Visit note: pump manufacturer, final inspection lines

The customer checks finished pumps by eye and wants to do it with a camera. They need a six-axis, floor-mounted industrial arm that carries an inspection camera head around each pump. They run the lines themselves and pay for every repair, so a failed wrist drive must be put right on site, with hand tools, within two hours.

**Work**
- Payload 5 kg, its centre up to 100 mm ahead of the tool flange and 50 mm off its axis.
- Reach 653 mm from the base axis to the wrist centre.
- Repeatability 0.05 mm.
- Base sweep at least 300° in all. Tool turn at least 300° each way.
- At least 270°/s on the first three axes and 500°/s at the tool.
- Two shifts a day in a dry, dusty hall, 5 to 40 °C.

**Fits to**
- Existing pedestals: four M10 on a 160 mm square, two 6 mm dowels 184 mm apart.
- Tool flange to ISO 9409-1-31.5-4-M5.
- Their 44 mm square C-mount camera, 84 mm ring light and laser distance sensor. The cables have moulded plugs up to 21 mm across.
- Their cabinet, which holds the 200 V amplifiers and the stop circuit.
- At the forearm: at least eight 24 V signal lines and two switched air functions, fed by a 4 mm hose.

**Limits**
- At most 32 kg with the camera head, because the pedestals are light.
- No axis may drop when power fails, and a trapped person must be freed without a restart. ISO 10218-1 applies.
- Axis positions survive 12 months without power. Upkeep of whatever preserves them must not call for re-zeroing.

We expect 1,000 arms a year. The arm should cost no more than €8,000 to make, without the cabinet. Processes and suppliers are open.

# The design

**What the load asks of each axis**

1. **Links.** The shoulder axis stands 75 mm ahead of the base axis. The upper arm is 270 mm, the elbow offset 90 mm and the forearm 295 mm: 75 + 270 + √(90² + 295²) = 653 mm. The flange lies 80 mm beyond the wrist centre.

2. **Holding torque.** The load's centre lies √(180² + 50²) = 187 mm from J5. I estimate the links beyond J2 at 12.4 kg, centred 0.34 m out.
   - J2: 5 × 9.81 × 0.765 + 12.4 × 9.81 × 0.34 = 79 N m.
   - J3: 24 N m of payload and about 14 N m of links, 38 N m.
   - J4 and J5: about 10 N m each. J6: 2.5 N m.

| Axis | Need, N m | Axis rating | Reducer | Motor × ratio, before losses |
|---|---|---|---|---|
| J2 | 79 | 87 | 87 | 1.4 × 100 = 140 |
| J3 | 38 | 42 | 44 | 0.75 × 80 = 60 |
| J4 | 10 | 14 | 29 | 0.32 × 80 × 40/36 = 28 |
| J5 | 10 | 14 | 15 | 0.32 × 80 = 26 |
| J6 | 2.5 | 5 | 5.4 | 0.16 × 50 = 8 |

J1 lifts nothing and takes the J2 drive without its brake, so the two share most parts. Strain wave gears serve all six axes, for their low backlash.

**Getting a harness through turning joints**

3. **Through the middle.** A curved cable slot beside the J1 reducer would leave at most 20° of solid deck at 340° of travel. J1 to J4 therefore have hollow reducers, each with a stainless pipe that keeps the wires off the fast shaft. J4 twists the harness hardest: 190° over about 0.13 m is some 1,500° per metre. Loose PTFE wires and single screened cores are chosen for that.

4. **Motors around the pipe at J1 to J3.** A 60 mm square servo beside the 20 mm pipe would reach 10 + 60 = 70 mm from the axis, outside a drum of 59 mm radius. Built-in motors on hollow shafts stay inside it. J1 at 328°/s asks for 328/6 × 100 = 5,470 rpm.

5. **Camera cables outside.** Their 21 mm plugs cannot pass a 15 mm pipe. They are clamped to upper arm and forearm, with one bow over the elbow and another behind the wrist.

**A wrist that the customer can repair**

6. **Ordinary servos and belts at J4 to J6.** Built-in motors here would cost more and need the joint dismantled. Three 40 mm square servos sit on slotted plates that slide 2 mm each way for belt tension. J5 and J6 lie behind forearm covers with five screws each, J4 behind the elbow cover with four.

7. **The J6 servo stays in the forearm.** It is 78 mm long. In line behind the flange it could push the load some 70 mm out and add 3.4 N m at J5, nearly all the margin. A belt and two mitre gears bring the drive across J5 instead. The controller must cancel the coupling between J5 and J6.

**Stiff links within 32 kg**

8. **One-sided upper arm.** A fork needs a second bearing at each joint. The reducers at J2 and J3 have crossed roller bearings of their own, so the arm bolts to one face and both ends stay open for wiring.

9. **Sand-cast A356.** Six links in billet would turn most of the metal into chips, and die casting cannot use the sand cores that a closed hollow arm needs. At 1,000 a year, sand casting also keeps tooling cheap. Walls are 5 mm in the arm, 7 in the shoulder and 8 in the column. Taken as a box, the arm's 88 × 65 mm waist sees 204,000 / 34,500 = 6 MPa at peak torque, so stiffness and casting set the wall.

10. **Output joints.** At J2, twelve M4 at 5 kN hold 12 × 5 × 0.15 × 28.5 = 256 N m by friction, against a 204 N m peak. A spigot centres each joint. Slotted spring pins go in last, so they take up the error of their holes.

**Power loss, stops and lost positions**

11. **Brakes.** J2's 2 N m brake holds 200 N m at the joint, J3's 1 N m holds 80. J4 to J6 use their servos' brakes. J1 carries no weight and has none. A sunk button on the elbow asks the controller to release the brakes. It is dead in a power failure, so a release box is to come with the arm; it isn't in the model yet. The box is fitted at the cabinet, in the five brake pairs. Under its lid it has a hold-to-run switch for each of J2 to J6, and a 24 V, 1.2 Ah battery on a charger. A pressed switch moves both wires of its brake from the amplifier to the battery. Let go, it hands them back, and without power the brake closes. J2's brake draws most: 1.2 Ah / 0.45 A = 2.7 h. The battery is renewed every three years.

12. **Hard stops at J1 to J3.** These are 12 mm 42CrMo4 pieces with polyurethane buffers. Hardened dowels hold them, except for J1's open ring, which slides against its buffers. The wide travels leave little room for buffers: they take an estimated 17, 11 and 5 J, less than a fifth of a full-speed, full-load run-in. The controller's limits must prevent that.

13. **Backup.** Three AA lithium cells feed the encoders. At 2.4 Ah each, 7,200 mAh / 0.6 mA = 12,000 h. Each has its own diode, so they are changed one at a time.

**How the pieces are made**
- Links: sand cast, cored where hollow, heat-treated, milled on fitting faces, painted. Drafts are 1.5°, with up to 4 mm of stock on faces.
- Covers: ABS mouldings, 2.5 mm walls. One mould serves both sides of the forearm. Brass sleeves carry screw load to the metal.
- Motor housings, encoder spacer, bushes, J4 pulley and wrist carriers: turned 6061. A housing's reducer, stator and bearing seats are bored in one chucking.
- Cable pipes: sawn from 304 tube.
- Rotor and wrist shafts, J5 journal, tool flange and the rings around it: turned C45, journals ground.
- Tie brackets of the J1 to J3 drives: moulded PA6. Pipe mouth: turned PA6.
- Plates: laser-cut steel, bent where needed. J4 bracket: 3 mm aluminium, which leads the servo's heat into the elbow.
- Stops: laser-cut from tempered plate, dowel holes reamed. Buffers: die cut.
- Camera adapter turned, post sawn, shelf and strap laser-cut: all black anodised 6061.
- Encoder board: FR4, etched and populated.
- Bought: motors, reducers, encoders, brakes, belts, mitre gears, bearings, seals, valves, connectors, and the release box's battery, charger and switches.

**Order of assembly**
1. Build the J1 to J3 drives on the bench.
2. Fit the J1 and J2 drives in the shoulder, set it on the base and bolt the output from below.
3. Add the upper arm with the seals and pipes of J2 and J3, the elbow with the J3 drive and J4 reducer, then the forearm with the J4 seal and pipe. Hang the J4 belt on its pulley before the elbow goes on.
4. Draw in the tested harness and the hose. Fit valves, button and J4 servo.
5. Slide in the wrist, then the J5 gear, flange unit and J6 pinion. Shims set the mitre gears.
6. Fit the wrist servos, tension the belts, close plates and covers.
7. Mount the camera head, zero on the drilled marks, calibrate.

**Check against the brief**

The model does not yet have the changes that this list asks for before release: it still has the present stops, the tight cable and hose bends and the full travels.
- 5 kg at the stated offset: holding torque not shown yet. J2 needs 79 of 87 N m and J3 38 of 42, too close for estimated link masses. The links must be weighed and both sums redone before release; if either fails, the links must get lighter. Bearing life is to be tested.
- Reach: met, 653 mm.
- Repeatability 0.05 mm: to be tested.
- Travel: met, 340° at the base and ±360° at the tool.
- Speed: designed for 300°/s at the slowest of the first three axes and 600°/s at the tool. To be tested at full load.
- Mass: not shown yet. The estimate of 29 kg with the head is only 3 kg under the limit, so a complete arm must be weighed.
- Pedestal and flange: met, with four 12 mm holes for M10 on a 160 mm square, two 6 mm dowel holes 184 mm apart, and four M5 on a 31.5 mm circle.
- Camera head: drawn for the 44 mm camera and 84 mm light, but the screw patterns of camera, light and sensor are assumed. The buyer has yet to confirm them.
- Cabinet: the 200 V windings suit it. The match of encoders and amplifiers is to be tested.
- Services: met, ten lines and three valves.
- No drop: holding met at J2 and J3. Their closing delay, and the servo brakes of J4 to J6, which act through belts, are to be tested.
- Freeing a person: to be tested, with the button and with the release box. The button needs the controller and 24 V. In a power failure the box opens the brakes of J2 to J6 without the controller or a restart, and its battery can hold J2's open for 2.7 h by calculation. The arm and camera head must be held up first, as each of these axes can sink once released; the box's lid says so.
- ISO 10218-1: missed so far. The stops cannot take full speed with full load. J4 to J6 have only controller limits, but the standard asks for limiting devices on the three main axes alone. After a hard run-in, stop and reducer need inspection. Before release, J1 to J3 need stops that take a full-speed, full-load run-in, proved by test. J2 and J3 have no room for buffers five times as long, so their stops must absorb the blow by crushing, and may cost travel.
- Backup: met by calculation, 16 months.
- Two-hour repair: to be tested. The J4 belt is the weak spot: the harness runs through its loop and must be unplugged and drawn back first. That also cuts the backup of the unplugged encoders, so re-zeroing counts in the two hours. If the job takes longer, spur gears must replace the J4 belt, as no endless belt can come off past the harness.
- Dust and temperature: to be tested. Rubber seals close J1 to J4 and J6; J5 relies on sealed bearings.
- Two shifts: missed on paper and still to be tested, with cable life the weak spot. At the ends of travel the camera cables bend to an estimated 11 to 18 mm where 33 is usual, and the hose to 8 to 11 mm against 20. Both must be led in wider bends before release, to keep 33 and 20 mm throughout; where room runs out, the axes must turn less, J1 down to 300° in all and J6 to 300° each way.
- €8,000: not costed; all parts and labour must be priced before release. Shared J1 and J2 drives, ordinary wrist servos, sand castings and the shared cover serve it.

design.py (build123d, millimetres) builds the pieces and their assembly, and ends with product, the parts list, where each made piece names the folder of its shop programs. Its other words: bodies: what moves as one, the first standing still; joins: how the copies of a body hold; joints: a tree, each at 0 in the pose drawn; couples: gears, screws, belts and cables; order: each copy with the way it comes from, and how far; show: about six seconds of the product at work; stands: false if it is held, hung or bolted down; mounted: what a wall, door or bench holds; yearly: how many are made in a year; spec: the ratings, loads, sizes and flows of such a product; drives: what moves each axis; tools: tool points with their payload; harnesses: wires and cables with their ends, holds and runs, cut to length. Part 1 of 5:

FILE: design.py
"""Six-axis industrial arm, 5 kg at 653 mm, with a camera head. In each link x points forward, y to the left and z up."""
import functools
import math
from bisect import bisect
from collections import defaultdict, namedtuple
from contextlib import contextmanager
from itertools import accumulate

from build123d import *


# ---- Axes
J2_X, J2_Z = 75, 335
UPPER_ARM, ELBOW_OFFSET, FOREARM, HAND = 270, 90, 295, 80
POSE = (-17.5, 28, 13, 10, 56, 20)
RANGES = ((-170, 170), (-100, 135), (-209, 76), (-190, 190), (-120, 120), (-360, 360))
SPEEDS = (328, 300, 375, 375, 375, 600)

# ---- All pieces
WALL, DRAFT, STOCK = 5, 1.5, 4  # castings: wall, draft and the most stock on a face
COVER_WALL, COVER_H, COVER_SEAT, COVER_BOSS, COVER_WELL = 2.5, 15, 4, 9.6, 6.2
COVER_SLEEVE, SLEEVE_GRIP = (3.3, 5, 6, 0.5), 0.04  # bore, shank, head and its thickness: a knurled sleeve takes each cover screw's load down to the metal
DOME = ((0, 0), (0.25, 0.03), (0.5, 0.11), (0.72, 0.28), (0.89, 0.57), (1, 1))  # a cover's edge: share of its height, share of its rounding
GATE_PAD = (0.2, 4, 1.8)  # flat on each cover's rim for the mould's gate: rise, width, height
GATE_ROOM = 0.7  # between that pad and the forearm's step, for the gate's vestige
LEAD = 0.4  # lead-in chamfers and broken edges
SLIP, BOND, SEAT, CLOSE, FREE = 0.06, 0.05, 0.02, 0.01, 0.2  # play of a pilot, a bonded seat, a bearing's seat, a gear's spigot and a step that centres nothing
JOURNAL, DOWEL_GRIP, NIP = 0.005, 0.02, 0.05  # a ground journal over (k5) or under (h5) its size; a dowel's hole under size; a clamped ring proud of its seat
LIP, FACE_LIP = 0.2, 0.4  # how far the seals' lips are drawn into a shaft and a face
PITCH = {2.5: 0.45, 3: 0.5, 4: 0.7, 5: 0.8, 6: 1, 8: 1.25, 12: 1}
CLEAR = {2.5: 2.9, 3: 3.4, 4: 4.5, 5: 5.5}
HEAD = {2.5: 4.5, 3: 5.5, 4: 7, 5: 8.5, 6: 10}  # ISO 4762
WASHER = (4.3, 9, 0.8)  # ISO 7089 M4
EARTH_NUT = (4, 7, 3.2)  # ISO 4032 M4
BOSS_D, BOSS_H = 11, 13  # cast bosses for cover screws
MARK = (2, 1)  # diameter and depth of the two dots that stand side by side when a joint is at zero

# ---- Base
FOOT, FOOT_H, FOOT_BOLTS, FOOT_HOLE, FOOT_SEAT, FOOT_DOWELS, FOOT_BLEND, LEDGE_CUTTER = 200, 20, 160, 12, 22, 184, 6, 80
COLUMN_R, TURRET_R, FLARE_Z, RIM_Z = 80, 88, (160, 216), 222.5
COLUMN_WALL, WELL_D, J1_SEAL = 8, 160, (158, 168, 4)
BOX_X, BOX_HALF, BOX_H, BOX_ROOM, BOX_ROOF = -140, 62, 156, (110, 128), 7  # connector box
PANEL, PANEL_T, PANEL_Z, PANEL_SCREWS, PANEL_BOSS_H = (120, 140), 3, 82, (106, 124), 15
HATCH_X, HATCH_Z, HATCH, HATCH_HOLE, HATCH_SCREWS = 84, 45, (68, 32), (48, 20), 58
HATCH_ROOM = (64, 24)  # cores out the pad from behind
BOTTOM_D, BOTTOM_Z, BOTTOM_PCD = 172, 6, 161
SIDE_SCREW = (-42, 56)  # blanking screw in the column: angle, height
SHEET, THIN_SHEET = 2, 1.5

# ---- Shoulder; rows: z, x from and to, y from and to, fullness, widest line
SHOULDER_Z, SHOULDER_FLOOR, SHOULDER_WALL = 225, 12, 7
DRUM_R, DRUM_Y, DRUM_CAP_H, DRUM_PCD, BULKHEAD = 59, (-58, 72), 12, 101, 18
NECK = [(220, -88, 88, -88, 88, 2, 0), (240, -88, 88, -88, 87, 2, 0), (256, -87, 89, -86, 78, 2.05, 0), (272, -83, 94, -75, 70, 2.3, 0),
        (288, -78, 106, -61, 67, 2.7, 0), (306, -73, 108, -56, 66, 3, 0), (378, -68, 100, -55, 62, 3, 0)]
NECK_DOME, J2_MARK_ANGLE = 40, 110
BACK_X, BACK_Z, BACK_R, BACK_PCD = -84, 304, 40, 66  # hand hole behind
EYE_X, EYE_Y, EYE_Z = 10, 85, 250  # a thread for a lifting eye on each side
TOP_EYE, EYE_SEAT, EYE_BOSS = (0, 0, 381), 24, (30, 14)  # a third above the folded arm's centre of gravity; seats and bosses for DIN 580 eyes
POINTER_ANGLE, POINTER_R, POINTER_TIP = 8, (8, 1), 254  # pointed rib above the seam

# ---- Upper arm; rows: z, y from and to, x from and to
HUB_R, HUB_Y, HUB_PCD = (69, 65), (73.5, 130), 116
HEAD_R, HEAD_Y, HEAD_PCD = (59, 54), (61.5, 116), 94
BEAM = [(4, 75, 126, -63, 63, 5, 0), (28, 75, 129, -65, 65, 5, 0), (60, 75, 132, -57, 57, 5, 0), (100, 73, 135, -48, 48, 4.5, 0),
        (150, 68, 133, -44, 44, 4.5, 0), (200, 63, 128, -48, 48, 4.5, 0), (240, 63, 119, -55, 55, 5, 0), (266, 63, 112, -53, 53, 5, 0)]
BEAM_BLEND = 15  # into hub and head
ARM_CLIP, ARM_CLIP_TURN = (24, 128, 142), 20  # seat of the outer cable's clip, which leads it forward of the elbow
HUB_SCREW, BEAM_SCREW = (-38, 83), (-16, 131, 153)  # blanking screws: angle and y on the hub, seat on the outer face

# ---- Elbow; rows: x, z from and to, y from and to
BARREL_R, BARREL_Y = 58.5, (-52, 60)
NOSE_X, NOSE_BULKHEAD = 107, 14
ELBOW = [(-52, -14, 16, -36, 42, 3, 0), (-40, -30, 58, -46, 49, 3.4, 0), (-15, -44, 92, -49, 53, 3.5, 0), (15, -44, 118, -50, 55, 3, 0),
         (48, -24, 136, -50, 55, 2.6, 0), (80, 14, 141, -50, 53, 2.3, 0), (111, 40, 140, -50, 50, 2.05, 0)]
ELBOW_LOBE, SERVO_LOBE = (46, 46, 42), (-27, 47.5, 33)  # front and rear of the side opening: x, z, radius
LOBE_DOME, LOBE_ROOM_Y = ((0, 0), (12, 0.6), (22, 3), (30, 8), (36, 16), (39, 26)), 18  # y and inset of the dome behind the opening, and the depth of its room
LOBE_VAULT = ((14, 7), (20, 8.5), (26, 12.5), (31, 19), (33, 27))  # y and inset of the core under that dome
BUTTON_PLATE, BUTTON_AT, BUTTON_SPOT = (38, 42), (72, 2, 135), (-10, -9)

# ---- Forearm; rows: x, y from and to, z from and to
ROOT_X, ROOT_BOSS = 108.5, (82, 105)
CHEEK_R, CHEEK_Y, CHEEK_PCD, CHEEK_BORE, CHEEK_SINK = 42, (30.3, 39), 70.5, 65, (76, 3)
SIDE_X, SIDE_HALF, SIDE_CORNER = 134, 44, 16  # rear end of the side faces
ROOT = [(105, -49, 49, -49, 49, 2.05, 0), (120, -49, 49, -49, 49, 2.15, 0), (140, -48, 48, -48, 48, 2.9, 0), (160, -42, 42, -47, 47, 3.6, 0), (182, -34, 34, -41, 41, 4, 0)]
CROWN = 2.5  # rise of the top and bottom faces
SCOOP_R, SCOOP_ANGLE, FORK_R = 31.5, 121, 43
FOREARM_ROOM, ROOM_HALF, ROOM_TOP = (125, 236), 31, 38.5
WINDOW_X, WINDOW_H = (146, 235.5), 44
PLUG_X, PLUG_D = 240, 48  # hole for the driver behind the wrist
PORT_FIELD, PORT_PITCH, PORT_AT, USER_AT = ((211, -2, 43.5), 32, 60), 8.5, (211, 9), (210, -20)
MANIFOLD, VALVE, VALVE_PITCH, VALVE_GAP = (22, 36, 23.5), (60, 10, 24), 10.5, 1  # three valves lie side by side behind the port block, in a bay of the roof
SUPPLY = ((-25, -9), (-25, -16), (-20, -1))  # the block's end plate with air inlet and socket

# ---- Wrist; s runs outward along J5, x along J6
WRIST_R, WRIST_HALF, SNOUT_R, SNOUT_X = 41, 29, 30, 47
FLANGE_D, FLANGE_T, FLANGE_PCD, FLANGE_RECESS = 40, 6.5, 31.5, (20, 5)  # ISO 9409-1-31.5-4-M5
B686, B688, B6806, B6810, ROLLER = (6, 13, 5), (8, 16, 5), (30, 42, 7), (50, 65, 7), (20, 36, 8)  # bore, outside, width
J6_SEAL, J4_SEAL = (25, 32, 4), (64, 74, 4)
J5_BEARING_S, J5_BOSS_S, J5_SPLINE_S, HUB_S = 15, 21, 28.5, 21
J5_FLOAT = 0.6  # between the J5 shaft's shoulder and the 686
CARRIER_D, CARRIER_X, J6_SPLINE_X, ROLLER_X, RETAINER_T = 23, (21, 35), 40, 60, 5
MITRE_TEETH, MITRE_BACK, MITRE_FACE, MITRE_HUB, MITRE_BORE, GEAR_ROOM = 20, 20, 4.5, 16, 6, 24  # module 1
GEAR_SHIM, WRIST_SHIM = (6, 12, 0.3), (37, 42, 0.5)  # DIN 988; their thickness is chosen to set the backlash and the end play
FLAT = 0.5  # depth of the flats on shafts
CLAMP_RING, SPLINE_SPIGOT, BEARING_LIP = (24, 7), (40, 2.5), (13.5, 1.5)  # diameter and length: on the crossed roller, on both faces of the J6 circular spline, behind a 688

# ---- Strain wave gears and built-in motors
Unit = namedtuple("Unit", "od flange pcd screw body depth out_z in_z bore shaft out_d out_pcd out_count out_start out_screw in_d in_pcd web pipe pipe_bore bush")
UNIT_25 = Unit(115, 9, 102, 4, 90, 27.5, 21, -33.5, 29, 35, 76, 57, 12, 0, 4, 42, 35.5, 7, 20, 19, 42)
UNIT_20 = Unit(95, 7, 84, 3, 74, 25.5, 19, -31.5, 21, 26, 62, 46, 8, 22.5, 4, 35, 29, 7, 16, 15, 32)
UNIT_17 = Unit(84, 7, 74, 3, 64, 28.5, 20, -35.5, 19, 24, 54, 40, 12, 0, 3, 32, 25.5, 8, 16, 15, 32)
Motor = namedtuple("Motor", "unit od stack overhang gap bore bearing tail_bore brake_d brake_h pcd encoder_d lead_angle")
MOTOR_85 = Motor(UNIT_25, 85, 13, 5.5, 63, 51, (25, 37, 7), 21.5, 70, 18, 62, 46, 120)
MOTOR_70 = Motor(UNIT_20, 70, 10, 5, 51, 40, (20, 32, 7), 17.5, 56, 14, 49, 40, -30)
GearSet = namedtuple("GearSet", "od pcd start width length pitch_d boss boss_t boss_bore boss_pcd shaft spigot")
SET_17 = GearSet(60, 54, 0, 5, 12.5, 43.2, 27, 2.5, 11, 19.5, 8, None)
SET_14 = GearSet(54, 47, 22.5, 5.5, 13, 35.6, 23, 3, 6, 14, 6, SPLINE_SPIGOT)
FLANGE_SCREWS, PILOT = 12, 3
HOUSING_FLANGE, HOUSING_WALL, HOUSING_END, HOUSING_RIM = 7, 2, 9, 2.5  # the rim centres the brake
STACK_DROP, ROTOR_DROP, FLOOR_DROP = 6, 21, 26  # below the reducer's input end
ENCODER_H, ENCODER_PILOT, ENCODER_EAR, ENCODER_HUB, PILLAR_H = 10, 2, 3, 7, 12  # from the brake's back
COLLAR_WALL, COLLAR_Z, COLLAR_SLIT, COLLAR_SCREW, TAIL_PLAY = 6.5, (4, 9.5), 0.8, (3, 3.3), 0.04  # the encoder's clamp collar; its screw's seat from the slit, and axis from the bore
BRAKE_HUB_L, BRAKE_HUB_GRIP, BRAKE_TEETH, BRAKE_SPLINE = 10, 0.025, 24, (2, 3)  # the hub's bore is P6; roots and tips of its teeth over the bore
BUSH_Z, BUSH_NECK = (1.5, 5.5), 30  # flange over the output face; the long neck keeps the pipe clear of the fast shaft
OUTPUT_PIN, PIN_PROUD = 12, 0.5  # length of the spring pins in the reducers' outputs; how far those of a flexspline stand over its boss
Pins = namedtuple("Pins", "d length pcd count")
BOSS_PINS = {SET_17: Pins(3, 8, SET_17.boss_pcd, 3), SET_14: Pins(2, 16, 15, 6)}  # between the screws
SPRING_PINS = {2: (0.4, 0.45, 2.82), 3: (0.6, 0.6, 6.32), 4: (0.8, 0.75, 11.24)}  # ISO 8752: wall, taper, kN in double shear
STOP_T, STOP_PIN, ARC_PIN, LUG_PIN, STOP_MARGIN, BUFFER_T = 12, 5, 35, 20, 1.5, 10  # plate, the dowels' diameter and lengths, degrees beyond the range, buffer sheet
J1_RING_R, J1_BLOCK_SPAN, J1_KEEPER_LAP, NOSE_GAP = (69, 79.6), 28, 12, 1.3
J4_SEAT = 94

# ---- Wrist servos and belts
SERVO, SERVO_PILOT, SERVO_PCD, SERVO_SHAFT = 40, 30, 46, 8
SERVO_ENDS = {100: (-43, -61, -88), 50: (-33, -51, -78)}  # by watts: backs of the case, the brake and the encoder
SERVO_CAP, SERVO_SOCKET_Y, SERVO_SOCKET_Z = (35, 28), 12, -5  # the encoder's cap at its root and its end; its sockets, from the root
SERVO_WATTS, BELT_SLOT = {"J4": 100, "J5": 100, "J6": 50}, 4
BELT_PITCH, BELT_W, BELT_BACK, BELT_LAND = 3, 6, 0.8, 0.38  # HTD 3M
PULLEY_W, GROOVE, GROOVE_DEPTH = 9.5, 2, 1.3
Belt = namedtuple("Belt", "teeth driven driver")
J4_BELT, J5_BELT, J6_BELT = Belt(68, 40, 36), Belt(104, 20, 20), Belt(75, 20, 20)
WRIST_MOTOR_Z, PLATE_SCREWS = -6, 54
J4_MOTOR_X, J4_MOTOR_Y, J4_BRACKET_T, J4_FOOT_Y, J4_FOOT_SCREWS = 45, -23, 3, 18, ((64, 36), (64, 50))

# ---- Electrics
BOARD, BOARD_T, BOARD_CORNER, BOARD_HOLES, BOARD_HOLE = (88, 76), 1.6, 2, (78, 68), 3.2
BOARD_X, STANDOFF_H, CELLS, CELL_PEGS, PEG_HOLE = -15, 9, [(33 - 18.5 * k, -26) for k in range(3)], ((-6, 2.75), (6, 49.23)), 2.64
TIE_GAP, TIE_FINGER, TIE_POST_H, TIE_POST_SCREWS = 6, 17, 110, ((46, 27), (56, 27))
FINGER, POST_FINGER, FINGER_SLEEVE = (6, THIN_SHEET), (12, PANEL_T), (0.5, 9)  # sections that the harness is tied to; wall and length of their sleeves
SPIDER_T, SPIDER_LEG, SPIDER_COLLAR, SPIDER_FINGER, OUTER_FINGER_R = 3, 8, 8, 20, 33  # the drives' moulded tie brackets
PIPE_SOCKET, PIPE_PLAY, BELL = 4, 0.3, 1.5  # how far a pipe's free end is guided, its play there, the flare behind it
MOUTH_D, MOUTH_L, MOUTH_BORE, MOUTH_COLLAR, MOUTH_PLAY, MOUTH_GAP = 20, 40, 14.5, (22, 12.5), 0.6, 1.5  # the guide behind the J4 pipe: its play on the pipe, and its gap to the pulley
MOUTH_X, MOUTH_CLIP = J4_MOTOR_X + J4_BRACKET_T + 1 - MOUTH_GAP, (MOUTH_D, 22, 0, 4)
BASE_EARTH, SHOULDER_EARTH, ARM_EARTH, ELBOW_EARTH, FOREARM_EARTH = (-15, 59), polar(46.5, 90), (51, 0), polar(46.5, 235), (-127, -24)  # on milled faces that are masked from the paint
BASE_EARTH_DEPTH = 10  # behind the connector plate
MOUNT = (9, 14, 8)
USER_IN_AT, AIR_AT, EARTH_AT = (-30, 30), (30, 30), (0, 46)  # on the connector plate
Receptacle = namedtuple("Receptacle", "at d flange screws pin_d pins")  # pins: circles, each with its count
MAIN = Receptacle((-20, -22), 40, 52, 41, 1.6, ((7.5, 4), (19, 10), (30.5, 16)))
SIGNAL = Receptacle((32, -22), 30, 38, 30, 1, ((7, 6), (14, 14), (21, 21)))

# ---- Camera head, in the flange's frame
ADAPTER_D, ADAPTER_T = 64, 8
POST, POST_Z, POST_END, POST_SCREWS = (12, 50), -9, 90, (4, -24)
SHELF_Z, SHELF_W, SHELF_T = (-48, 85), 45, 6
OPTIC_X, CAMERA, CAMERA_Z, CAMERA_SCREWS = 126, 44, (28, 72), (28, 28)
CAMERA_CAP, CAMERA_SEAM = 8, 0.6  # the camera's rear cap and the seam round it
LIGHT_D, LIGHT_T, LIGHT_SCREWS = 84, 15, 24
SENSOR, SENSOR_X, SENSOR_Z = 28, 170, (14, 66)
SENSOR_WINDOW, SENSOR_BEAM = 10, (176, 12)  # its windows look past the ring light
DRESS_D = 9.5  # the outer cable
CLIP_WALL, CLIP_W, CLIP_T = 1.5, 9, 3
P_CLIP, CABLE_GUIDE = (DRESS_D, 15, 0, 4), (DRESS_D, 26, -55, 4)  # bore, reach, tilt and screw of each eye
GUIDE_SPACER = (4.3, 10, 10)  # stands the upper arm's clip off its face


# ======== Lofted bodies
def section(x, y0, y1, z0, z1, n, mid, slope):
    """The outline across X at x: y0 to y1 wide at height mid, z0 to z1 high. n: 2 an ellipse, 6 nearly square. Both halves lean in from mid by slope, the draft."""
    y, half, edges = (y0 + y1) / 2, (y1 - y0) / 2, []
    for high in (z1 - mid, z0 - mid):
        lean = min(slope * abs(high), 0.6 * half)
        turns = [k * math.pi / 400 for k in range(401)]
        rise = [abs(math.sin(t)) ** (2 / n) if 0 < k < 400 else 0 for k, t in enumerate(turns)]
        fine = [Vector(x, y + (half - lean * r) * math.copysign(abs(math.cos(t)) ** (2 / n), math.cos(t)), mid + high * r) for t, r in zip(turns, rise)]
        run = [0, *accumulate((b - a).length for a, b in zip(fine, fine[1:]))]
        spots = [(bisect(run, s := run[-1] * k / 12) - 1, s) for k in range(1, 12)]
        points = [fine[0], *(fine[i] + (fine[i + 1] - fine[i]) * ((s - run[i]) / (run[i + 1] - run[i])) for i, s in spots), fine[-1]]
        ways = [Vector(0, -lean, way * high).normalized() * (run[-1] / 12) for way in (1, -1)]
        edges.append(Edge.make_spline(points, ways, parameters=list(range(13)), scale=False))
    return Wire(edges)


def domed(row, depth):
    """Rows that close the last row as a dome of that depth."""
    x, y0, y1, z0, z1, n, mid = row
    y = (y0 + y1) / 2
    return [(x - depth * (1 - math.sqrt(1 - f * f)), y + (y0 - y) * f, y + (y1 - y) * f, mid + (z0 - mid) * f, mid + (z1 - mid) * f, n, mid)
            for f in (1, 0.99, 0.97, 0.93, 0.87, 0.8, 0.7, 0.6, 0.5, 0.4, 0.3, 0.2, 0.12)]


def even(rows):
    """Rows at even steps, on curves that pass through the given ones and never overshoot them."""
    steps = [math.hypot(b[0] - a[0], max(abs(v - u) for u, v in zip(a[1:5], b[1:5]))) for a, b in zip(rows, rows[1:])]
    rates = [[(v - u) / h for u, v in zip(a, b)] for a, b, h in zip(rows, rows[1:], steps)]
    slopes = [rates[0], *([2 * p * q / (p + q) if p * q > 0 else 0 for p, q in zip(a, b)] for a, b in zip(rates, rates[1:])), rates[-1]]
    out, count = [], min(max(round(sum(steps) / 15), 10), 24)
    for i in range(count):
        s, k = i * sum(steps) / (count - 1), 0
        while k < len(steps) - 1 and s > steps[k]:
            s, k = s - steps[k], k + 1
        t, h = s / steps[k], steps[k]
        out.append([(1 + 2 * t) * (1 - t) ** 2 * a + t * (1 - t) ** 2 * h * p + t * t * (3 - 2 * t) * b + t * t * (t - 1) * h * q
                    for a, b, p, q in zip(rows[k], rows[k + 1], slopes[k], slopes[k + 1])])
    return out


def body(rows, at, wall=0, dome=0):
    """A smooth solid along X of the plane, through rows (x, y0, y1, z0, z1, n, mid); with wall, the room inside it."""
    if wall:
        def slope(k, i):
            a, b = rows[max(k - 1, 0)], rows[min(k + 1, len(rows) - 1)]
            return (b[i] - a[i]) / (b[0] - a[0])
        rows = [(r[0], *(r[i] + wall * math.hypot(1, slope(k, i)) * (1 if i % 2 else -1) for i in range(1, 5)), *r[5:]) for k, r in enumerate(rows)]
    if dome:
        rows = [*rows[:-1], *domed((rows[-1][0] - wall, *rows[-1][1:]), dome - wall)]
    rows = even(rows)
    near = [(rows[max(k - 1, 0)], rows[min(k + 1, len(rows) - 1)]) for k in range(len(rows))]
    steep = [min(math.hypot(1, max(abs(b[1] - a[1]), abs(b[2] - a[2])) / (b[0] - a[0])), 4) for a, b in near]
    return Solid.make_loft([at * section(*r, math.tan(math.radians(DRAFT)) * s) for r, s in zip(rows, steep)])


# ======== Planes and outlines
def facing(way, at=(0, 0, 0)):
    """A plane through a point that looks along +X, -X, +Y, -Y, +Z or -Z. Its own x is the link's x, or the link's y where it looks along x."""
    normal = [(1 if way[0] == "+" else -1) * (axis == way[1]) for axis in "XYZ"]
    return Plane(origin=at, x_dir=(0, 1, 0) if way[1] == "X" else (1, 0, 0), z_dir=normal)


def ring(pcd, count, start=0):
    return [polar(pcd / 2, start + 360 * k / count) for k in range(count)]


def corners(w, h):
    return [(w / 2, h / 2), (-w / 2, h / 2), (-w / 2, -h / 2), (w / 2, -h / 2)]


def lean(depth):
    """What the draft takes off a cast wall at that distance from the parting."""
    return abs(depth) * math.tan(math.radians(DRAFT))


def disc(r, inset=0):
    return Face(Wire.make_circle(r - inset))


def oblong(w, h, r, inset=0):
    with BuildSketch() as outline:
        RectangleRounded(w - 2 * inset, h - 2 * inset, max(r - inset, 1))
    return outline.face()


def elbow_side(inset=0):
    """The elbow's side opening: the barrel and two lobes, joined by tangents."""
    rounds = [(Vector(x, z), r - inset) for x, z, r in ((0, 0, BARREL_R), ELBOW_LOBE, SERVO_LOBE)]
    pairs = list(zip(rounds, rounds[1:] + rounds[:1]))
    turns = [math.degrees(math.atan2((b - a).Y, (b - a).X) - math.acos((r - s) / (b - a).length)) for (a, r), (b, s) in pairs]
    edges = []
    for ((a, r), (b, s)), arrive, leave in zip(pairs, turns[-1:] + turns, turns):
        arc = [a + polar(r, arrive + (leave - arrive) % 360 * share) for share in (0, 0.5, 1)]
        edges += [Edge.make_three_point_arc(*arc), Edge.make_line(arc[2], b + polar(s, leave))]
    return Face(Wire(edges))


def forearm_side(inset=0):
    """A side face of the forearm about the wrist centre: a round cheek that widens toward the rear."""
    r, rear = CHEEK_R - inset, SIDE_X - FOREARM + inset
    spread = math.atan2(SIDE_HALF - CHEEK_R, FOREARM - SIDE_X)
    nose, half = polar(r, 90 - math.degrees(spread)), (r - rear * math.sin(spread)) / math.cos(spread)
    with BuildSketch() as outline:
        with BuildLine():
            ThreePointArc((nose[0], -nose[1]), (r, 0), nose)
            Polyline(nose, (rear, half), (rear, -half), (nose[0], -nose[1]))
        make_face()
        fillet(outline.vertices().group_by(Axis.X)[0], SIDE_CORNER - inset / 2)
    return outline.face()


def stack(outline, plane, levels, ruled=True):
    """A solid through copies of an outline, each at (height, inset) over the plane."""
    return Solid.make_loft([plane.offset(h) * outline(inset).outer_wire() for h, inset in levels], ruled)


def drafted(outline, plane, low, high):
    """A prism that tapers both ways from the parting plane."""
    return stack(outline, plane, [(h, lean(h)) for h in sorted({low, 0, high})])


def dome(outline, height, rounding, wall=0):
    """A cover's outside, or with wall the room under it."""
    levels = [((height - wall) * up, wall + (rounding - wall) * inward) for up, inward in DOME]
    return stack(outline, Plane.XY, levels, ruled=False)


def rod(d, plane, low, high):
    return Solid.make_cylinder(d / 2, high - low, plane.offset(low))


def slab(x, y, z):
    """A block between two values on each axis."""
    return Solid.make_box(*(abs(b - a) for a, b in (x, y, z)), Plane((min(x), min(y), min(z))))


UPRIGHT = Plane((0, 0, 0), x_dir=(0, 0, 1), z_dir=(0, 1, 0))
ALONG_ARM = Plane((0, 0, 0), x_dir=(0, 0, 1), z_dir=(-1, 0, 0))
FORWARD = Plane((0, 0, 0), x_dir=(1, 0, 0), z_dir=(0, -1, 0))


def forward(rows, wall=0):
    return body([(x, z0, z1, -y1, -y0, n, mid) for x, z0, z1, y0, y1, n, mid in rows], FORWARD, wall)


# ======== Machined features. Each lies on a plane that looks toward the tool.
Holes = namedtuple("Holes", "plane points d depth kind through", defaults=("drill", True))  # kind: drill, ream, tap or sink
Bore = namedtuple("Bore", "plane d top floor cored island fit", defaults=(0, 0, False))  # cored: the hole that is there already
Pocket = namedtuple("Pocket", "plane w h r top")  # its floor is the plane
BackFace = namedtuple("BackFace", "plane d hole level")  # a seat behind a wall, cut through the hole
Ledge = namedtuple("Ledge", "plane d level entry")  # a seat behind an edge; the side cutter comes in from that far along the plane's y


def tapped(plane, points, d, depth, through=False):
    return Holes(plane, points, d, depth, "tap", through)


def dowelled(plane, points, d, depth, through=False):
    """Holes that grip their dowels."""
    return Holes(plane, points, d - DOWEL_GRIP, depth, "ream", through)


def counterbored(plane, points, screw):
    """Room for cap screws' heads under a face."""
    return Holes(plane, points, HEAD[screw] + 0.5, screw + FREE, "sink", False)


def zero_mark(face):
    return Holes(face.offset(1), [(0, 0)], MARK[0], MARK[1] + 1, "drill", False)


def spun(points, plane=Plane.XY):
    """A solid of revolution from (radius, height) corners."""
    return plane * Solid.revolve(Face(Wire.make_polygon([(r, 0, z) for r, z in points])), 360, Axis.Z)


def point_angle(holes):
    return 180 if holes.kind == "sink" else 118 if holes.d == MARK[0] else 140


def point_length(d, angle):
    return d / 2 / math.tan(math.radians(angle / 2))


def cutters(feature):
    f = feature
    if isinstance(f, Pocket):
        return [f.plane * Solid.extrude(oblong(f.w, f.h, f.r), (0, 0, f.top))]
    if isinstance(f, (BackFace, Ledge)):
        return [rod(f.d, f.plane, f.level - WALL, f.level)]
    r = f.d / 2
    if isinstance(f, Bore):
        mouth = [(r, f.top - LEAD), (r + LEAD, f.top)] if f.fit else [(r, f.top)]
        return [spun([(f.island / 2, f.top), (f.island / 2, f.floor), (r, f.floor), *mouth], f.plane)]
    end = [(0, -f.depth)]
    if f.kind != "sink" and not f.through:
        core, deep = ((f.d - PITCH[f.d]) / 2, f.depth + 3 * PITCH[f.d]) if f.kind == "tap" else (round(f.d - 0.2, 1) / 2, f.depth + 1) if f.kind == "ream" else (r, f.depth)
        end = [*([(core, -f.depth), (core, -deep)] if core < r else []), (0, -deep - point_length(2 * core, point_angle(f)))]
    hole = spun([(0, 0), (r, 0), (r, -f.depth), *end])
    return [f.plane * Pos(*p) * hole for p in f.points]


def machine(features):
    """Takes the features out of the part that is being built."""
    for feature in features.values():
        add(cutters(feature), mode=Mode.SUBTRACT, clean=False)


def stepped(outside, inside=()):
    """The half section of a turned piece from (diameter, from, to) steps, with its outer corners chamfered."""
    points = [(d / 2, z) for d, *ends in outside for z in ends]
    points += [(d / 2, z) for d, *ends in inside for z in ends][::-1] or [(0, points[-1][1]), (0, points[0][1])]
    points = [p for a, p, b in zip(points[-1:] + points, points, points[1:] + points[:1])
              if p != a and (p[0] - a[0]) * (b[1] - p[1]) != (p[1] - a[1]) * (b[0] - p[0])]
    out = []
    for a, p, b in zip(points[-1:] + points, points, points[1:] + points[:1]):
        before, after = math.dist(a, p), math.dist(p, b)
        convex = (p[0] - a[0]) * (b[1] - p[1]) > (p[1] - a[1]) * (b[0] - p[0])
        if convex and p[0] and min(before, after) > 2 * LEAD:
            out += [tuple(v + (w - v) * LEAD / run for v, w in zip(p, q)) for q, run in ((a, before), (b, after))]
        else:
            out.append(p)
    return out


def turn(profile):
    """Revolves a half section into the part that is being built."""
    with BuildSketch(Plane.XZ) as half:
        Polygon(*profile, align=None)
    revolve(half.sketch, Axis.Z)


def up(z):
    return Plane.XY.offset(z)


def down(z):
    return facing("-Z", (0, 0, z))


# ======== Where the drives sit
J1_SEAT = SHOULDER_Z - HOUSING_FLANGE
J2_SEAT, J3_SEAT = DRUM_Y[1] + HOUSING_FLANGE, BARREL_Y[1] + HOUSING_FLANGE
DECK = up(J1_SEAT - UNIT_25.out_z)
HUB_WEB = facing("-Y", (0, J2_SEAT + UNIT_25.out_z, 0))
HEAD_WEB = facing("-Y", (0, J3_SEAT + UNIT_20.out_z, UPPER_ARM))
ROOT_WEB = facing("-X", (J4_SEAT + UNIT_17.out_z, 0, 0))
CAST_WEB, SPOT_WEB, STOP_FLOOR, SEAL_W = 11, 9.5, -1.5, 5


def output_bolts(unit):
    return ring(unit.out_pcd, unit.out_count, unit.out_start)


def output_pins(unit):
    """Two pins between the bolts, not opposite, so that the link goes on one way only."""
    gaps = ring(unit.out_pcd, unit.out_count, unit.out_start + 180 / unit.out_count)
    return [gaps[0], gaps[unit.out_count // 2 - 1]]


def output_seat(unit, web, cored):
    """Where a link is bolted to a reducer's output: pilot, seat of the cable pipe's bush, bolt circle, pins."""
    return {"pilot": Bore(web, unit.out_d, PILOT, 0, cored, fit=True),
            "bush seat": Bore(web, unit.bush, 0, -BUSH_Z[1], cored, fit=True),
            "cable hole": Bore(web, unit.bush - 3, -BUSH_Z[1], -CAST_WEB - 1, cored),
            "output screws": Holes(web, output_bolts(unit), CLEAR[unit.out_screw], CAST_WEB + 1),
            "output pins": Holes(web, output_pins(unit), unit.out_screw, CAST_WEB + 1)}


def boss_pins(gear, face, depth, through=True):
    """Holes for the spring pins that key a flexspline to what it drives."""
    pins = BOSS_PINS[gear]
    return Holes(face, ring(pins.pcd, pins.count, 30), pins.d, depth, "drill", through)


def arm_seal(unit):
    return unit.od + 1, unit.od + 11, SEAL_W


# ======== Stops: an arc on each reducer's flange meets a lug on the next link just beyond both ends of the travel. Buffers take the blow, and dowels its force
# They catch an axis that is jogged without its zero, or that falls with its brake released. From full speed the controller's limits stop it first.
Sector = namedtuple("Sector", "radii span screws pins nose", defaults=({}, (), None))  # nose: radius of its tip, and its span
Stop = namedtuple("Stop", "arc arc_at lug lug_at buffer screw_at")  # screw_at: angle of the flange screw that also holds the arc
J1_TURN = -120  # of the J1 drive in the shoulder


def turned_by(points, angle):
    return [tuple(Vector(p).rotate(Axis.Z, angle))[:2] for p in points]


def free_angle(travel):
    """What the travel and its margins leave of a turn."""
    return 360 - (travel[1] - travel[0]) - 2 * STOP_MARGIN


def flange_arc(unit, span, screw, pins):
    """Its dowels pass on through the flanges of reducer and motor into the casting, and clock the drive."""
    spot = [polar(unit.pcd / 2, screw)]
    screws = {"screw": Holes(up(STOP_T), spot, CLEAR[unit.screw], STOP_T), "head": counterbored(up(STOP_T), spot, unit.screw)}
    return Sector((unit.body / 2 + 0.7, unit.od / 2 - 0.3), span, screws, [polar(unit.pcd / 2 + 1, a) for a in pins])


def arm_stop(unit, travel, sense, screw_at, arc_span, buffer_span, screw, pins):
    """Arc, buffers and lug share one track. Screw and pins are angles from the middle of the arc; the lug has them in proportion."""
    arc, middle = flange_arc(unit, arc_span, screw, pins), screw_at - screw
    r, span = sum(arc.radii) / 2, free_angle(travel) - arc_span - 2 * buffer_span
    spots = [polar(r, a * span / arc_span) for a in (screw, *pins)]
    lug = Sector(arc.radii, span, {"screw": tapped(up(STOP_T), spots[:1], 4, STOP_T, True)}, spots[1:])
    return Stop(arc, middle, lug, 180 - middle + sense * sum(travel) / 2, Sector(arc.radii, buffer_span), screw_at)


def twin_pinned(stop, outer_r, screw_r, pin_r, pin_angle):
    """A lug too short for two dowels in a row with its screw reaches out to the wall, and has them outside the screw."""
    screw = stop.lug.screws["screw"]._replace(points=[polar(screw_r, 0)])
    return stop._replace(lug=Sector((stop.lug.radii[0], outer_r), stop.lug.span, {"screw": screw}, [polar(pin_r, a) for a in (-pin_angle, pin_angle)]))


def base_stop(like):
    """J1's travel leaves no room for buffers beside the noses. Its lug is an open ring that slides in the well, with a buffer between each end and a fixed block."""
    nose, buffer = free_angle(RANGES[0]) / 2, Sector((J1_RING_R[0], J1_RING_R[1] - LEAD), 26)
    lug = Sector(J1_RING_R, 360 - J1_BLOCK_SPAN - 2 * buffer.span, nose=(like.arc.radii[1] + NOSE_GAP, nose))
    return like._replace(arc=like.arc._replace(nose=(J1_RING_R[0] - NOSE_GAP, nose)), lug=lug, lug_at=180 - like.arc_at - J1_TURN, buffer=buffer)


J2_STOP = arm_stop(UNIT_25, RANGES[1], 1, screw_at=30, arc_span=42, buffer_span=22, screw=0, pins=(-15, 15))
J3_STOP = twin_pinned(arm_stop(UNIT_20, RANGES[2], -1, screw_at=150, arc_span=22, buffer_span=14, screw=-5, pins=(5.5,)), outer_r=51, screw_r=41.4, pin_r=45.7, pin_angle=5.6)
STOPS = {"J1": base_stop(J2_STOP), "J2": J2_STOP, "J3": J3_STOP}
J1_BLOCK_AT, J1_BLOCK_SCREWS = STOPS["J1"].lug_at + 180, [polar(sum(J1_RING_R) / 2, a) for a in (-10, 10)]
J1_BLOCK = Sector(J1_RING_R, J1_BLOCK_SPAN, {"screws": Holes(up(STOP_T), J1_BLOCK_SCREWS, CLEAR[4], STOP_T)}, [polar(sum(J1_RING_R) / 2, a) for a in (-3.5, 3.5)])
FLANGE_PINS = {unit: turned_by(stop.arc.pins, stop.arc_at) for unit, stop in ((UNIT_25, J2_STOP), (UNIT_20, J3_STOP))}


def flange_dowels(unit, face, angle=0):
    return dowelled(face, turned_by(FLANGE_PINS[unit], angle), STOP_PIN, ARC_PIN - STOP_T - unit.flange - HOUSING_FLANGE + 0.5)


def spot_faces(web, points, d):
    """Seats on the cast back of one of the upper arm's webs."""
    return Holes(facing("+Y", web.offset(-CAST_WEB - 1).origin), [(u, -v) for u, v in points], d, CAST_WEB + 1 - SPOT_WEB, "sink", False)


def arm_joint(name, unit, web, radii, span, pcd, stop):
    mouth, seal, cored = unit.out_z + HOUSING_FLANGE - 1.5, arm_seal(unit), unit.bush - 8
    rim, lug_screw = facing("+Y", (0, span[1], web.origin.Z)), turned_by(stop.lug.screws["screw"].points, stop.lug_at)
    cuts = {"face": Bore(web, 2 * radii[0] + 2, mouth + STOCK, mouth, unit.od),
            "seal seat": Bore(web, seal[1], mouth, mouth - SEAL_W, unit.od, fit=True),
            "reducer room": Bore(web, unit.od + 8, mouth - SEAL_W, PILOT + STOCK, unit.od),
            "boss": Bore(web, unit.od + 8, PILOT + STOCK, PILOT, cored),
            "stop track": Bore(web, unit.od + 8, PILOT, STOP_FLOOR, island=unit.out_d + 8),
            **output_seat(unit, web, cored),
            "lug screw": Holes(web.offset(STOP_FLOOR), lug_screw, CLEAR[4], CAST_WEB),
            "lug dowels": dowelled(web.offset(STOP_FLOOR), turned_by(stop.lug.pins, stop.lug_at), STOP_PIN, CAST_WEB, True),
            "lug screw seat": spot_faces(web, lug_screw, 8),
            "rim": Bore(rim, 2 * radii[1] + 1, 3 * STOCK if web.origin.Z else STOCK, 0, pcd - 16),
            "screw seat": Bore(rim, unit.pcd - 10, web.origin.Y + CAST_WEB + 1 - span[1], web.origin.Y + unit.web - span[1], cored),
            "cover screws": tapped(rim, ring(pcd, 4, 45), 3, 8),
            "tie mount": tapped(facing("+Y", (0, web.origin.Y + unit.web, web.origin.Z)), [(0, (unit.pcd / 2 - 11) * (1 if web.origin.Z else -1))], 3, 4.5)}
    return {f"{name} {key}": cut for key, cut in cuts.items()}


# ======== Base
PANEL_FACE, HATCH_FACE = facing("-X", (BOX_X, 0, PANEL_Z)), facing("+X", (HATCH_X, 0, HATCH_Z))
SIDE_SEAT = Plane((*polar(COLUMN_R, SIDE_SCREW[0]), SIDE_SCREW[1]), z_dir=(*polar(1, SIDE_SCREW[0]), 0))
BASE_CLIP_SEAT = facing("+Y", (BOX_X + 30, BOX_HALF, BOX_H - 26))
ROOM_D = 2 * (COLUMN_R - COLUMN_WALL)
BASE_CUTS = {
    "underside": Pocket(facing("-Z", ((BOX_X + FOOT / 2) / 2, 0, 0)), FOOT / 2 - BOX_X + 30, FOOT + 24, 26, STOCK + 2),
    "plate recess": Bore(down(0), BOTTOM_D + 1, 0, -BOTTOM_Z, ROOM_D - 2, fit=True),
    "foot bolts": Holes(down(0), corners(FOOT_BOLTS, FOOT_BOLTS), FOOT_HOLE, FOOT_H + 2),
    "dowels": Holes(down(0), ring(FOOT_DOWELS, 2, 90), 6, FOOT_H + 2, "ream"),
    "plate screws": tapped(down(BOTTOM_Z), ring(BOTTOM_PCD, 4, 45), 4, 8),
    "rim": Bore(up(RIM_Z), 2 * TURRET_R + 2, STOCK, 0, WELL_D - 6),
    "seal seat": Bore(up(RIM_Z), J1_SEAL[1], 0, -J1_SEAL[2], WELL_D - 6, fit=True),
    "well": Bore(DECK, WELL_D, RIM_Z - J1_SEAL[2] - DECK.origin.Z, PILOT + STOCK, WELL_D - 6),
    "boss": Bore(DECK, WELL_D, PILOT + STOCK, PILOT, UNIT_25.bush - 8),
    "stop track": Bore(DECK, WELL_D, PILOT, STOP_FLOOR, island=UNIT_25.out_d + 8),
    **output_seat(UNIT_25, DECK, UNIT_25.bush - 8),
    "screw seat": BackFace(DECK, UNIT_25.out_pcd + WASHER[1] + 1, UNIT_25.bush - 3, -UNIT_25.web),
    "block screws": tapped(DECK.offset(STOP_FLOOR), turned_by(J1_BLOCK_SCREWS, J1_BLOCK_AT), 4, 10.5),
    "block dowels": dowelled(DECK.offset(STOP_FLOOR), turned_by(J1_BLOCK.pins, J1_BLOCK_AT), STOP_PIN, LUG_PIN - STOP_T + 0.5),
    **{f"bolt seat {k}": Ledge(facing("-Z", (x, y + math.copysign(LEDGE_CUTTER - FOOT_SEAT, y) / 2, 0)), LEDGE_CUTTER, 2 - FOOT_H, -math.copysign(33, y))
       for k, (x, y) in enumerate(corners(FOOT_BOLTS, FOOT_BOLTS), 1)},  # for ISO 7089 M10 washers
    "panel face": Pocket(PANEL_FACE, 2 * BOX_HALF + 24, BOX_H + 36, 26, STOCK + 2),
    "panel screws": tapped(PANEL_FACE, corners(*PANEL_SCREWS), 4, 9),
    "earth seat": Holes(PANEL_FACE, [BASE_EARTH], 16, BASE_EARTH_DEPTH, "sink", False),
    "earth screw": tapped(PANEL_FACE.offset(-BASE_EARTH_DEPTH), [BASE_EARTH], 4, 9),
    "hatch face": Pocket(HATCH_FACE, HATCH[0] + 16, HATCH[1] + 10, 8, STOCK),
    "hatch screws": tapped(HATCH_FACE, ring(HATCH_SCREWS, 2), 3, COLUMN_WALL, True),
    "side screw": tapped(SIDE_SEAT.offset(1), [(0, 0)], 4, COLUMN_WALL + 2, True),
    "clip screw": tapped(BASE_CLIP_SEAT, [(0, 0)], 4, BOX_HALF - BOX_ROOM[0] / 2, True),
    "J1 mark": zero_mark(facing("-X", (-TURRET_R, 0, RIM_Z - 3))),
}
BASE_EDGES = ("underside", "rim", "panel face", "hatch face")  # milled faces whose edges a hand meets


@functools.cache
def base_skin():
    with BuildPart() as skin:
        with BuildSketch(Plane.XZ):
            with BuildLine():
                toe, knee = (COLUMN_R + FOOT_BLEND, FOOT_H - 1), (COLUMN_R, FOOT_H - 1 + FOOT_BLEND)
                Line((COLUMN_R, FLARE_Z[0]), knee)
                RadiusArc(knee, toe, -FOOT_BLEND)
                Polyline(toe, (toe[0], 0), (0, 0), (0, RIM_Z), (TURRET_R, RIM_Z), (TURRET_R, FLARE_Z[1]))
                Spline((TURRET_R, FLARE_Z[1]), (COLUMN_R, FLARE_Z[0]), tangents=((0, -1), (0, -1)))
            make_face()
        revolve()
        low = -STOCK - 1
        for (x0, x1), (z0, z1), half, r in (((-FOOT / 2 - 1, FOOT / 2 + 1), (low, FOOT_H + 2), FOOT / 2, 5),
                                            ((BOX_X - STOCK, -30), (low + 1, BOX_H + 1), BOX_HALF, 5),
                                            ((40, HATCH_X + 3), (HATCH_Z - 19, HATCH_Z + 19), HATCH[0] / 2 + 3, 4)):
            block = drafted(functools.partial(oblong, x1 - x0, z1 - z0, r + 2), facing("+Y", ((x0 + x1) / 2, 0, (z0 + z1) / 2)), -half, half)
            ends = block.faces().filter_by(Axis.Y)
            add(block.fillet(r - 1, [edge for end in ends for edge in end.edges()]))
    return skin.part


def earth_lug(hole, toward, length):
    """A rib on a casting's wall for its earth screw. The wall lies toward that angle."""
    return hole.plane * Pos(*hole.points[0], -length) * Rot(0, 0, toward) * Pos(BOSS_D / 2, 0) * Solid.extrude(oblong(2 * BOSS_D, BOSS_D, 5), (0, 0, length + 5 * STOCK))


@functools.cache
def base_room():
    with BuildPart() as room:
        add(rod(ROOM_D, Plane.XY, -2 * STOCK, DECK.origin.Z - CAST_WEB))
        fillet(room.edges().sort_by(Axis.Z)[-1], 14)
        with BuildSketch(PANEL_FACE.offset(2 * STOCK)):
            RectangleRounded(*BOX_ROOM, 6)
            with Locations(*corners(*PANEL_SCREWS)):
                Circle(BOSS_D / 2, mode=Mode.SUBTRACT)
        extrude(amount=BOX_X + 30)
        with BuildSketch(facing("-X", (BOX_X + PANEL_BOSS_H, 0, BOX_H - BOX_ROOF))):  # behind the bosses the roof is as thin as the walls
            RectangleRounded(BOX_ROOM[0], BOX_ROOM[1] / 2, 4, align=(Align.CENTER, Align.MIN))
        extrude(amount=BOX_X + PANEL_BOSS_H + 40)
        with BuildSketch(HATCH_FACE.offset(2 * STOCK)):
            RectangleRounded(*HATCH_HOLE, 5)
        extrude(amount=-30)
        with BuildSketch(HATCH_FACE.offset(-COLUMN_WALL)):
            RectangleRounded(*HATCH_ROOM, 3)
        extrude(amount=-20)
        add(earth_lug(BASE_CUTS["earth screw"], 90, BOSS_H + 2), mode=Mode.SUBTRACT)
    return room.part


def brim(part, plane):
    """The outline of the milled face that lies in a plane."""
    level = [face for face in part.faces().filter_by(plane) if abs(plane.to_local_coords(face.center()).Z) < CLOSE]
    return max(level, key=lambda face: face.area).outer_wire()


def casting(skin, room, cuts, broken=()):
    with BuildPart() as link:
        add(skin)
        add(room, mode=Mode.SUBTRACT)
        machine(cuts)
        if broken:
            chamfer([edge for name in broken for edge in brim(link.part, cuts[name].plane).edges()], LEAD)
    return link.part


def make_base():
    return casting(base_skin(), base_room(), BASE_CUTS, BASE_EDGES)


# ======== Shoulder
J2_AXIS = facing("+Y", (J2_X, 0, J2_Z))
DRUM_END, BACK_FACE = facing("-Y", (J2_X, DRUM_Y[0], J2_Z)), facing("-X", (BACK_X, 0, BACK_Z))
EYES = {"right": (facing("-Y", (EYE_X, -EYE_Y, EYE_Z)), 6), "left": (facing("+Y", (EYE_X, EYE_Y, EYE_Z)), 6), "top": (facing("+Z", TOP_EYE), 8)}


def radial(axis, r, angle):
    """A plane on a drum about y that looks outward, at an angle up from x."""
    x, z = polar(1, angle)
    return Plane(axis.origin + Vector(x, 0, z) * r, x_dir=(0, 1, 0), z_dir=(x, 0, z))


def sleeve_d(unit):
    return unit.body + 2 * HOUSING_WALL


SHOULDER_CUTS = {
    "underside": Bore(down(SHOULDER_Z), 2 * (TURRET_R + POINTER_R[0]) + 2, STOCK + 2, 0, sleeve_d(UNIT_25) - 6),
    "J1 bore": Bore(down(SHOULDER_Z), sleeve_d(UNIT_25), 0, -SHOULDER_FLOOR - 1, sleeve_d(UNIT_25) - 6, fit=True),
    "J1 screws": tapped(down(SHOULDER_Z), ring(UNIT_25.pcd, FLANGE_SCREWS), 4, SHOULDER_FLOOR, True),
    "J1 dowels": flange_dowels(UNIT_25, down(SHOULDER_Z), J1_TURN),
    "J2 face": Bore(J2_AXIS.offset(DRUM_Y[1]), 2 * DRUM_R + 2, STOCK, 0, sleeve_d(UNIT_25) - 6),
    "J2 bore": Bore(J2_AXIS.offset(DRUM_Y[1]), sleeve_d(UNIT_25), 0, -BULKHEAD - 1, sleeve_d(UNIT_25) - 6, fit=True),
    "J2 screws": tapped(J2_AXIS.offset(DRUM_Y[1]), ring(UNIT_25.pcd, FLANGE_SCREWS), 4, 13),
    "J2 dowels": flange_dowels(UNIT_25, J2_AXIS.offset(DRUM_Y[1])),
    "cap face": Bore(DRUM_END, 2 * DRUM_R, STOCK + 2, 0, DRUM_PCD - 14),
    "cap screws": tapped(DRUM_END, ring(DRUM_PCD, 4, 45), 3, 8),
    "earth screw": tapped(DRUM_END, [SHOULDER_EARTH], 4, 9),
    "back face": Bore(BACK_FACE, 2 * BACK_R + 2, STOCK, 0, BACK_PCD - 14),
    "back screws": tapped(BACK_FACE, ring(BACK_PCD, 4, 45), 3, 8),
    **{f"{name} eye seat": Holes(seat.offset(8), [(0, 0)], EYE_SEAT, 8, "sink", False) for name, (seat, _) in EYES.items()},
    **{f"{name} eye": tapped(seat, [(0, 0)], d, EYE_BOSS[1], True) for name, (seat, d) in EYES.items()},
    "J1 mark": zero_mark(facing("-X", (-TURRET_R, 0, SHOULDER_Z + 3))),
    "J2 mark": zero_mark(radial(J2_AXIS.offset(DRUM_Y[1] - 3), DRUM_R - lean(DRUM_Y[1]), J2_MARK_ANGLE)),
}

SHOULDER_EDGES = ("underside", "J2 face", "top eye")


@functools.cache
def shoulder_skin():
    with BuildPart() as skin:
        add(body(NECK, UPRIGHT, dome=NECK_DOME))
        with BuildSketch(Plane(J2_AXIS.origin, x_dir=(0, 0, 1), z_dir=(-1, 0, 0))):
            Polygon((0, DRUM_Y[0]), *[(DRUM_R - lean(y), y) for y in (DRUM_Y[0], 0, DRUM_Y[1])], (0, DRUM_Y[1]), align=None)
        revolve(axis=Axis(J2_AXIS.origin, J2_AXIS.z_dir))
        add(rod(2 * BACK_R, BACK_FACE, -50, 0))
        for seat, _ in EYES.values():
            add(Solid.make_cone(EYE_BOSS[0] / 2, EYE_SEAT / 2 - 1.5, EYE_BOSS[1] + 2, seat.offset(-EYE_BOSS[1])))
        with Locations((*polar(TURRET_R - 1, POINTER_ANGLE), NECK[0][0])):
            Cone(*POINTER_R, POINTER_TIP - NECK[0][0], align=(Align.CENTER, Align.CENTER, Align.MIN))
    return skin.part


def bosses(holes, height=BOSS_H):
    return [rod(BOSS_D, Plane(holes.plane * Pos(*p)), -height, 3 * STOCK) for p in holes.points]


@functools.cache
def shoulder_room():
    with BuildPart() as room:
        add(body(NECK, UPRIGHT, SHOULDER_WALL, NECK_DOME))
        split(bisect_by=up(SHOULDER_Z + SHOULDER_FLOOR))
        add(rod(2 * (DRUM_R - SHOULDER_WALL - 0.5), J2_AXIS, DRUM_Y[0] - 2 * STOCK, DRUM_Y[1] - 4))
        add(rod(2 * DRUM_R + 4, J2_AXIS, DRUM_Y[1] - BULKHEAD, DRUM_Y[1] + 20), mode=Mode.SUBTRACT)
        add(rod(2 * (BACK_R - WALL), BACK_FACE, -55, 2 * STOCK))
        add(bosses(SHOULDER_CUTS["cap screws"]) + bosses(SHOULDER_CUTS["back screws"]), mode=Mode.SUBTRACT)
        add(earth_lug(SHOULDER_CUTS["earth screw"], 90, BOSS_H + 2), mode=Mode.SUBTRACT)
        add([rod(2.5 * d, seat, -EYE_BOSS[1], 5) for seat, d in EYES.values()], mode=Mode.SUBTRACT)
    return room.part


def make_shoulder():
    return casting(shoulder_skin(), shoulder_room(), SHOULDER_CUTS, SHOULDER_EDGES)


# ======== Upper arm
ARM_CLIP_SEAT = facing("+Y", ARM_CLIP)
ARM_SCREW_SEATS = {"hub": radial(facing("+Y", (0, HUB_SCREW[1], 0)), HUB_R[0] - 0.4, HUB_SCREW[0]), "beam": facing("+Y", BEAM_SCREW)}
UPPER_ARM_CUTS = {
    **arm_joint("hub", UNIT_25, HUB_WEB, HUB_R, HUB_Y, HUB_PCD, STOPS["J2"]),
    **arm_joint("head", UNIT_20, HEAD_WEB, HEAD_R, HEAD_Y, HEAD_PCD, STOPS["J3"]),
    "earth seat": spot_faces(HUB_WEB, [ARM_EARTH], 14),
    "earth screw": tapped(facing("+Y", HUB_WEB.offset(-SPOT_WEB).origin), [ARM_EARTH], 4, SPOT_WEB + STOP_FLOOR, True),
    "clip seat": Holes(ARM_CLIP_SEAT.offset(2 * STOCK), [(0, 0)], 12, 2 * STOCK, "sink", False),
    "clip screw": tapped(ARM_CLIP_SEAT, [(0, 0)], 4, 8),
    "grease screw": tapped(ARM_SCREW_SEATS["hub"].offset(1), [(0, 0)], 4, 9, True),
    "beam screw seat": Holes(ARM_SCREW_SEATS["beam"].offset(STOCK), [(0, 0)], 8, STOCK, "sink", False),
    "beam screw": tapped(ARM_SCREW_SEATS["beam"], [(0, 0)], 3, WALL + 1, True),
    "J2 mark": zero_mark(facing("-Y", radial(facing("+Y", (0, HUB_Y[0], 0)), HUB_R[0] - 3, J2_MARK_ANGLE).origin)),
    "J3 mark": zero_mark(facing("-X", (0.3 - HEAD_R[0], HEAD_Y[0] + 3, UPPER_ARM))),
}


@functools.cache
def upper_arm_skin():
    with BuildPart() as skin:
        add(body(BEAM, ALONG_ARM))
        ends = ((HUB_R, HUB_Y, 0), (HEAD_R, HEAD_Y, UPPER_ARM))
        for (wide, narrow), (inner, outer), z in ends:  # twice as long as they end up, so that the blend runs right round
            with Locations(Plane((0, 2 * inner - outer, z), x_dir=(0, 0, 1 if z else -1), z_dir=(0, 1, 0))):
                Cone(2 * wide - narrow, narrow, 2 * (outer - inner), align=(Align.CENTER, Align.CENTER, Align.MIN))
        fillet(skin.faces().filter_by(GeomType.CONE).edges().filter_by(GeomType.BSPLINE), BEAM_BLEND)
        add([rod(2 * (wide + BEAM_BLEND + 2), facing("-Y", (0, inner, z)), 0, outer) for (wide, _), (inner, outer), z in ends], mode=Mode.SUBTRACT)
    return skin.part


@functools.cache
def upper_arm_room():
    with BuildPart() as room:
        add(body(BEAM, ALONG_ARM, WALL))
        for name, radii, span, web in (("hub", HUB_R, HUB_Y, HUB_WEB), ("head", HEAD_R, HEAD_Y, HEAD_WEB)):
            add(rod(2 * radii[0] - 2, web, -CAST_WEB, 40), mode=Mode.SUBTRACT)
            add(rod(2 * (radii[1] - WALL - 0.5), web, web.origin.Y - span[1] - 2 * STOCK, -CAST_WEB))
            add(bosses(UPPER_ARM_CUTS[f"{name} cover screws"], span[1] - web.origin.Y), mode=Mode.SUBTRACT)
        add(rod(24, ARM_CLIP_SEAT, -BOSS_H, 10), mode=Mode.SUBTRACT)
    return room.part


def make_upper_arm():
    return casting(upper_arm_skin(), upper_arm_room(), UPPER_ARM_CUTS)


# ======== Elbow
J3_FACE, ELBOW_SIDE = facing("+Y", (0, BARREL_Y[1], 0)), facing("-Y", (0, BARREL_Y[0], 0))
J4_FACE, J4_FOOT, BUTTON_SEAT = facing("+X", (J4_SEAT, 0, ELBOW_OFFSET)), facing("-Y", (0, J4_FOOT_Y, 0)), facing("+Z", BUTTON_AT)
ELBOW_SCREWS = [*(polar(BARREL_R - 8, a) for a in (165, 285)), *(tuple(Vector(ELBOW_LOBE[:2]) + polar(ELBOW_LOBE[2] - 8, a))[:2] for a in (15, 100))]
BUTTON_SCREWS = [(2, -15), (2, 15)]
MOUTH_SEAT = facing("-Y", (MOUTH_X - MOUTH_COLLAR[1] - CLIP_W / 2, MOUTH_D / 2 + CLIP_WALL, ELBOW_OFFSET - MOUTH_CLIP[1]))
ELBOW_CUTS = {
    "J3 face": Bore(J3_FACE, 2 * BARREL_R + 2, STOCK, 0, sleeve_d(UNIT_20) - 6),
    "J3 bore": Bore(J3_FACE, sleeve_d(UNIT_20), 0, -BULKHEAD + 1, sleeve_d(UNIT_20) - 6, fit=True),
    "J3 screws": tapped(J3_FACE, ring(UNIT_20.pcd, FLANGE_SCREWS), 3, 11.5),
    "J3 dowels": flange_dowels(UNIT_20, J3_FACE),
    "nose": Bore(J4_FACE, 106, NOSE_X - J4_SEAT + STOCK + 2, NOSE_X - J4_SEAT, UNIT_17.od - 2),
    "J4 recess": Bore(J4_FACE, UNIT_17.od + 3, NOSE_X - J4_SEAT, 0, UNIT_17.body - 6),
    "J4 bore": Bore(J4_FACE, UNIT_17.body, 0, -NOSE_BULKHEAD - 1, UNIT_17.body - 6, fit=True),
    "J4 screws": tapped(J4_FACE, ring(UNIT_17.pcd, FLANGE_SCREWS), 3, 10),
    "cover face": Pocket(Plane(ELBOW_SIDE * Pos(15, 15)), 156, 156, 26, STOCK),
    "cover screws": tapped(ELBOW_SIDE, ELBOW_SCREWS, 3, 7),
    "earth screw": tapped(ELBOW_SIDE, [ELBOW_EARTH], 4, 9),
    "bracket seats": Holes(J4_FOOT.offset(STOCK), J4_FOOT_SCREWS, 19, STOCK, "sink", False),
    "bracket screws": tapped(J4_FOOT, J4_FOOT_SCREWS, 4, 10),
    "clip seat": Holes(MOUTH_SEAT.offset(STOCK), [(0, 0)], 14, STOCK, "sink", False),
    "clip screw": tapped(MOUTH_SEAT, [(0, 0)], 4, 10),
    "button recess": Pocket(BUTTON_SEAT, BUTTON_PLATE[0] + 1, BUTTON_PLATE[1] + 1, 6.5, 8),
    "button hole": Holes(BUTTON_SEAT, [BUTTON_SPOT], 14, 10),
    "button screws": tapped(BUTTON_SEAT, BUTTON_SCREWS, 3, 8, True),
    "J3 mark": zero_mark(facing("-X", (lean(BARREL_Y[1]) - BARREL_R, BARREL_Y[1] - 3, 0))),
    "J4 mark": zero_mark(facing("-Y", (NOSE_X - 3, ELBOW[-1][3], ELBOW_OFFSET))),
}


@functools.cache
def elbow_skin():
    with BuildPart() as skin:
        add(stack(elbow_side, facing("-Y"), [(y, lean(y)) for y in (0, 2 - BARREL_Y[0])]))
        add(stack(elbow_side, facing("-Y"), [(-y, inset) for y, inset in LOBE_DOME], ruled=False))
        with Locations(Plane((0, -1, 0), x_dir=(1, 0, 1), z_dir=(0, 1, 0))):
            Cone(BARREL_R - LEAD, BARREL_R - lean(BARREL_Y[1] + 2), BARREL_Y[1] + 3, align=(Align.CENTER, Align.CENTER, Align.MIN))
        add(forward(ELBOW))
    return skin.part


@functools.cache
def elbow_room():
    with BuildPart() as room:
        add(forward(ELBOW[1:], WALL))
        add(slab((-36, J4_SEAT - NOSE_BULKHEAD), (-60, 60), (-60, BUTTON_AT[2] - 7)), mode=Mode.INTERSECT)
        add(rod(2 * (BARREL_R - WALL - 2), J3_FACE, BARREL_Y[0] - BARREL_Y[1], -4))
        add(stack(elbow_side, ELBOW_SIDE, [(h, WALL + 1.5) for h in (BARREL_Y[0] - LOBE_ROOM_Y, 2 * STOCK)]))
        add(stack(elbow_side, facing("-Y"), [(-y, inset) for y, inset in LOBE_VAULT]))
        add(rod(2 * (BARREL_R - WALL), J3_FACE, 2 - BULKHEAD, 10), mode=Mode.SUBTRACT)
        add(bosses(ELBOW_CUTS["cover screws"], 10.5), mode=Mode.SUBTRACT)
        add(earth_lug(ELBOW_CUTS["earth screw"], 235, BOSS_H + 2), mode=Mode.SUBTRACT)
        add(rod(BOSS_D, MOUTH_SEAT, -50, 2), mode=Mode.SUBTRACT)
        with BuildSketch(J4_FOOT.offset(2)):
            SlotArc(Edge.make_line(*J4_FOOT_SCREWS), BOSS_D)
        extrude(amount=-45, mode=Mode.SUBTRACT)
    return room.part


def make_elbow():
    return casting(elbow_skin(), elbow_room(), ELBOW_CUTS)
